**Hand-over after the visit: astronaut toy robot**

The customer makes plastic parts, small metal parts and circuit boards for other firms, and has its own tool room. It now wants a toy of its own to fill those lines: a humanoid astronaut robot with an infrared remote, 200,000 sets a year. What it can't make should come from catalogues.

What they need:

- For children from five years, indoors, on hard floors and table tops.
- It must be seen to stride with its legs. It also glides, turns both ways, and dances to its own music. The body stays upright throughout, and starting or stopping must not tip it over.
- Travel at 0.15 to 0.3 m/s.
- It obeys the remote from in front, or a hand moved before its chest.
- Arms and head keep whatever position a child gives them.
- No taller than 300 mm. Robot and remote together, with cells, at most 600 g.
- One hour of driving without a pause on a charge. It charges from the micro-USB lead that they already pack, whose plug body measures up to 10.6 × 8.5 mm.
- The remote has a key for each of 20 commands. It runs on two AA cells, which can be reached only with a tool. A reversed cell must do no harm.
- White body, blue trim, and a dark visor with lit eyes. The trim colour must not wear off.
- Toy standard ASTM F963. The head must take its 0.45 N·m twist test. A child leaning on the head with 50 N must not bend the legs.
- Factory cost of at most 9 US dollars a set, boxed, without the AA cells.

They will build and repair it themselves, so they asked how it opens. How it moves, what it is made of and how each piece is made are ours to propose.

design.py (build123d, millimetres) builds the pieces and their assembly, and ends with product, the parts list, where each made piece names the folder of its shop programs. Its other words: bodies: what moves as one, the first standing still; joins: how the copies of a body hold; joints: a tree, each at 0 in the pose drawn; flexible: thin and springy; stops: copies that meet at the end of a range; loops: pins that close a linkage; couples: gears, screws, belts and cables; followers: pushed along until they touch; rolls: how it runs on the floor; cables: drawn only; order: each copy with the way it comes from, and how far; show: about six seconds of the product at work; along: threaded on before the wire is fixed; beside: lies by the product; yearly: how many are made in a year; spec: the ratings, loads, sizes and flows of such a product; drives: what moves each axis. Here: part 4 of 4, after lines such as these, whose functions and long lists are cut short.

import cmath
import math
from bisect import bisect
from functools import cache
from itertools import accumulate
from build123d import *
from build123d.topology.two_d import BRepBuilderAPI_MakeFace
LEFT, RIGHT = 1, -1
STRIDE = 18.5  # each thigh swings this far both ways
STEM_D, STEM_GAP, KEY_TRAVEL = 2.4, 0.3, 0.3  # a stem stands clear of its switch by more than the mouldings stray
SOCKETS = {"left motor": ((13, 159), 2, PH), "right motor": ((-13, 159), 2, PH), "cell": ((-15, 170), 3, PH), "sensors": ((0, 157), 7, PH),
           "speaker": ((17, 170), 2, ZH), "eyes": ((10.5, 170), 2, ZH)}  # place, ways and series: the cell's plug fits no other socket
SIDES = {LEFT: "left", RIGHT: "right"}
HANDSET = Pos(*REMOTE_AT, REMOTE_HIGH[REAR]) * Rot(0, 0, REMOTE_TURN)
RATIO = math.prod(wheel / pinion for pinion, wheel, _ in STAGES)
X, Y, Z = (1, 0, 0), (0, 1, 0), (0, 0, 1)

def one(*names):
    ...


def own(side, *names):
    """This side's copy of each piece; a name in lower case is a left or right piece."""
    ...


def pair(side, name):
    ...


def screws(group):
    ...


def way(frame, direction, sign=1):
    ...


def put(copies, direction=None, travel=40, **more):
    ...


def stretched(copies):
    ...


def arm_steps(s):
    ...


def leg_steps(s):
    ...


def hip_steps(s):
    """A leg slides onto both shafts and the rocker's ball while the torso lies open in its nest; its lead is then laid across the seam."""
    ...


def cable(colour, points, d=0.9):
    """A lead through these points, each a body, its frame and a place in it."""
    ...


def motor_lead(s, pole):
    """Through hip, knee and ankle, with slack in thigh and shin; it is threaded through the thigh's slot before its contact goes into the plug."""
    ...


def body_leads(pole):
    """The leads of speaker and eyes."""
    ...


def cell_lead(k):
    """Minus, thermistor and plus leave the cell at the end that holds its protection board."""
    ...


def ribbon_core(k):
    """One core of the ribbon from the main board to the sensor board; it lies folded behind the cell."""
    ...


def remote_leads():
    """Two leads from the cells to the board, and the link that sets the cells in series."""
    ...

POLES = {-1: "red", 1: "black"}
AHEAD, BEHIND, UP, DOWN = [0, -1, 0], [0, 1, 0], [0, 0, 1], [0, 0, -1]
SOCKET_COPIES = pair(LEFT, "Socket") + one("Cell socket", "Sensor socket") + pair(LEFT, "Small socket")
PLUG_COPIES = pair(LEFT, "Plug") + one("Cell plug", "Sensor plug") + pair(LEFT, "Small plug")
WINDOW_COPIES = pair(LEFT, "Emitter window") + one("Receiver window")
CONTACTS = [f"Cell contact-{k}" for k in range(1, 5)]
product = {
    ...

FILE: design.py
    # 0.6 mN m at 9000 rpm through 48 to 1 at 73%; the driver's limit of 0.39 A allows 1 mN m.
    # The controller ramps every start, stop and reversal at 0.7 m/s2; the robot would rear at 1.7.
    "drives": [{"joint": f"{name} wheels", "by": own(s, "Motor can", "Motor shaft"), "rated": 0.02, "peak": 0.035, "speed": round(9000 * 6 / RATIO)} for s, name in SIDES.items()],
    "rolls": {"along": AHEAD, "wheels": [wheel for s, name in SIDES.items() for wheel in
                                         ([f"{name} wheels", *pair(s, "Tyre")], *([f"{name} idler {k}", copy] for k, copy in enumerate(pair(s, "Idler wheel"), 1)))]},
    "beside": one("Remote bottom"),
    # Cell rail, 3.7 V, 0.6 A in play and 1.2 A at most: pouch cell with its protection, three 28 AWG leads to the main board, and a resettable fuse of 1.1 A.
    #   All but the motor driver lies behind a MOSFET that the power button turns on and the controller holds on; off, the robot takes under 10 uA.
    #   It is charged at 0.25 A from the micro-USB socket, while its thermistor reads 3 to 44 deg C. A charger turns the MOSFET on too, so that the eyes show the charge.
    #   Motors, 0.25 A running and chopped at 0.39 A: a double bridge driver with dead time and thermal cut-out, 28 AWG pair through hip, knee and ankle.
    #   The controller ends a move after ten seconds without a new order.
    #   Speaker, 0.35 W at most: a bridged class D amplifier, 28 AWG pair.
    # Logic rail, 3.3 V and 60 mA, from the regulator on the main board: controller and sound memory.
    #   Eyes, 12 mA: a high-side MOSFET, pair through the neck. Two emitters, the receiver and both buttons: seven-core ribbon to the sensor board.
    #   The power button and the remote's stop key switch the bridges off, and so does a plugged-in charger.
    # Remote, 3 V and 60 mA: two AA cells in series, for its controller and emitter.
    "cables": [
        *(cable(colour, motor_lead(s, pole)) for s, colours in ((LEFT, ("blue", "white")), (RIGHT, ("orange", "green"))) for pole, colour in zip(POLES, colours)),
        *(cable(colour, lead) for pole, colour in POLES.items() for lead in body_leads(pole)),
        *(cable(colour, cell_lead(k)) for k, colour in enumerate(("black", "yellow", "red"))),
        *(cable("grey", ribbon_core(k)) for k in range(SOCKETS["sensors"][1])),
        *remote_leads(),
    ],
    "order": [
        {"group": "head", "steps": [put("Helmet front-1"), put("Eye mask-1", AHEAD), put("Visor-1", AHEAD), put("Eye board-1", BEHIND), put(screws("eye board"), BEHIND),
                                    put(["Ear cap-1", "Ear cap-2", "Grommet-1"], BEHIND), put("Helmet rear-1", BEHIND), put(screws("head"), BEHIND), stretched("Neck ring-1")]},
        *arm_steps(LEFT), *arm_steps(RIGHT), *leg_steps(LEFT), *leg_steps(RIGHT),
        {"group": "sensors", "steps": [put("Sensor board-1"), *(put([f"Switch body-{k}", f"Switch plunger-{k}"], AHEAD, 10) for k in (1, 2))]},
        {"group": "controller", "steps": [put("Main board-1"), put(SOCKET_COPIES, AHEAD, 10)]},
        # The speaker is plugged first. The other plugs hang on loops of lead from the front, and go in while the back lies open beside it
        {"group": "back", "steps": [put("Torso rear-1"), put("Speaker-1", AHEAD), put("@controller", AHEAD), put(screws("main board"), AHEAD), put(PLUG_COPIES, AHEAD)]},
        {"group": "windows", "steps": [put("Sensor holder-1"), put(WINDOW_COPIES, BEHIND, 15)]},
        put("Torso front-1"), put("Link shaft-1", X, 60), put(one("Mode button", "Power button"), BEHIND), put("@windows", BEHIND), put("@sensors", BEHIND),
        put(screws("sensor board"), BEHIND), put("Lithium cell-1", BEHIND), put("Cell pad-1", BEHIND), put(one("Hip shaft", "Hip rocker"), BEHIND),
        put("@head", BEHIND, 70), put("@right arm", BEHIND, 120), *hip_steps(LEFT), *hip_steps(RIGHT), put("@left arm", BEHIND, 120), put("@back", BEHIND, 60),
        put(screws("torso"), BEHIND), put("Belt front-1", AHEAD), put("Belt rear-1", BEHIND),
        {"group": "transmitter", "steps": [put("Remote board-1"), put("Emitter-1", DOWN, 10)]},
        {"group": "cell bay", "steps": [put("Remote bottom-1"), put(pair(LEFT, "Insert"), DOWN, 15), put(CONTACTS, DOWN)]},  # the leads are soldered to the tags while the case is open
        {"group": "door", "steps": [put("Cell door-1"), put(pair(LEFT, "Door screw"), DOWN, 15), put(pair(LEFT, "Door clip"), way(HANDSET, X, -1), 8)]},
        {"group": "remote", "steps": [put("Remote top-1"), put("Remote face-1", DOWN), put("Key mat-1", DOWN), put("@transmitter", DOWN), put("@cell bay", DOWN),
                                      put(screws("remote"), DOWN), put("AA cell-1", DOWN), put("AA cell-2", DOWN), put("@door", DOWN)]},
        put("@remote", UP),
    ],
    # Arms and head are set by hand while the robot stands.
    "show": [
        {"move": {"power button": STEM_GAP + KEY_TRAVEL}, "seconds": 0.2},
        {"move": {"power button": 0}, "light": True, "seconds": 0.2},
        *({"move": {"roll": 45 * k, "left hip": 2 * STRIDE * (k % 2)}, "seconds": 0.55} for k in range(1, 5)),
        {"move": {"left spread": 45, "right spread": 45, "neck": 35}, "seconds": 0.6},
        {"move": {"left swing": 170, "right swing": 80, "left elbow": 65, "right elbow": 65, "left wrist": 80, "right wrist": 80, "neck": -35}, "seconds": 1},
        {"move": {"left swing": 0, "right swing": 0, "neck": 0}, "seconds": 0.8},
        {"move": {f"{name} {joint}": 0 for name in SIDES.values() for joint in ("spread", "elbow", "wrist")}, "seconds": 0.5},
        {"move": {"roll": 0}, "light": False, "seconds": 1.2},
    ],
    # The hour is that of driving without a pause; with pauses a charge lasts up to three.
    # The load on the neck is the torque test of the toy standard ASTM F963.
    "spec": {"grams": 510, "volts": 3.7, "run_hours": 1, "loads": [{"joint": "neck", "newton_metres": 0.45}]},
}
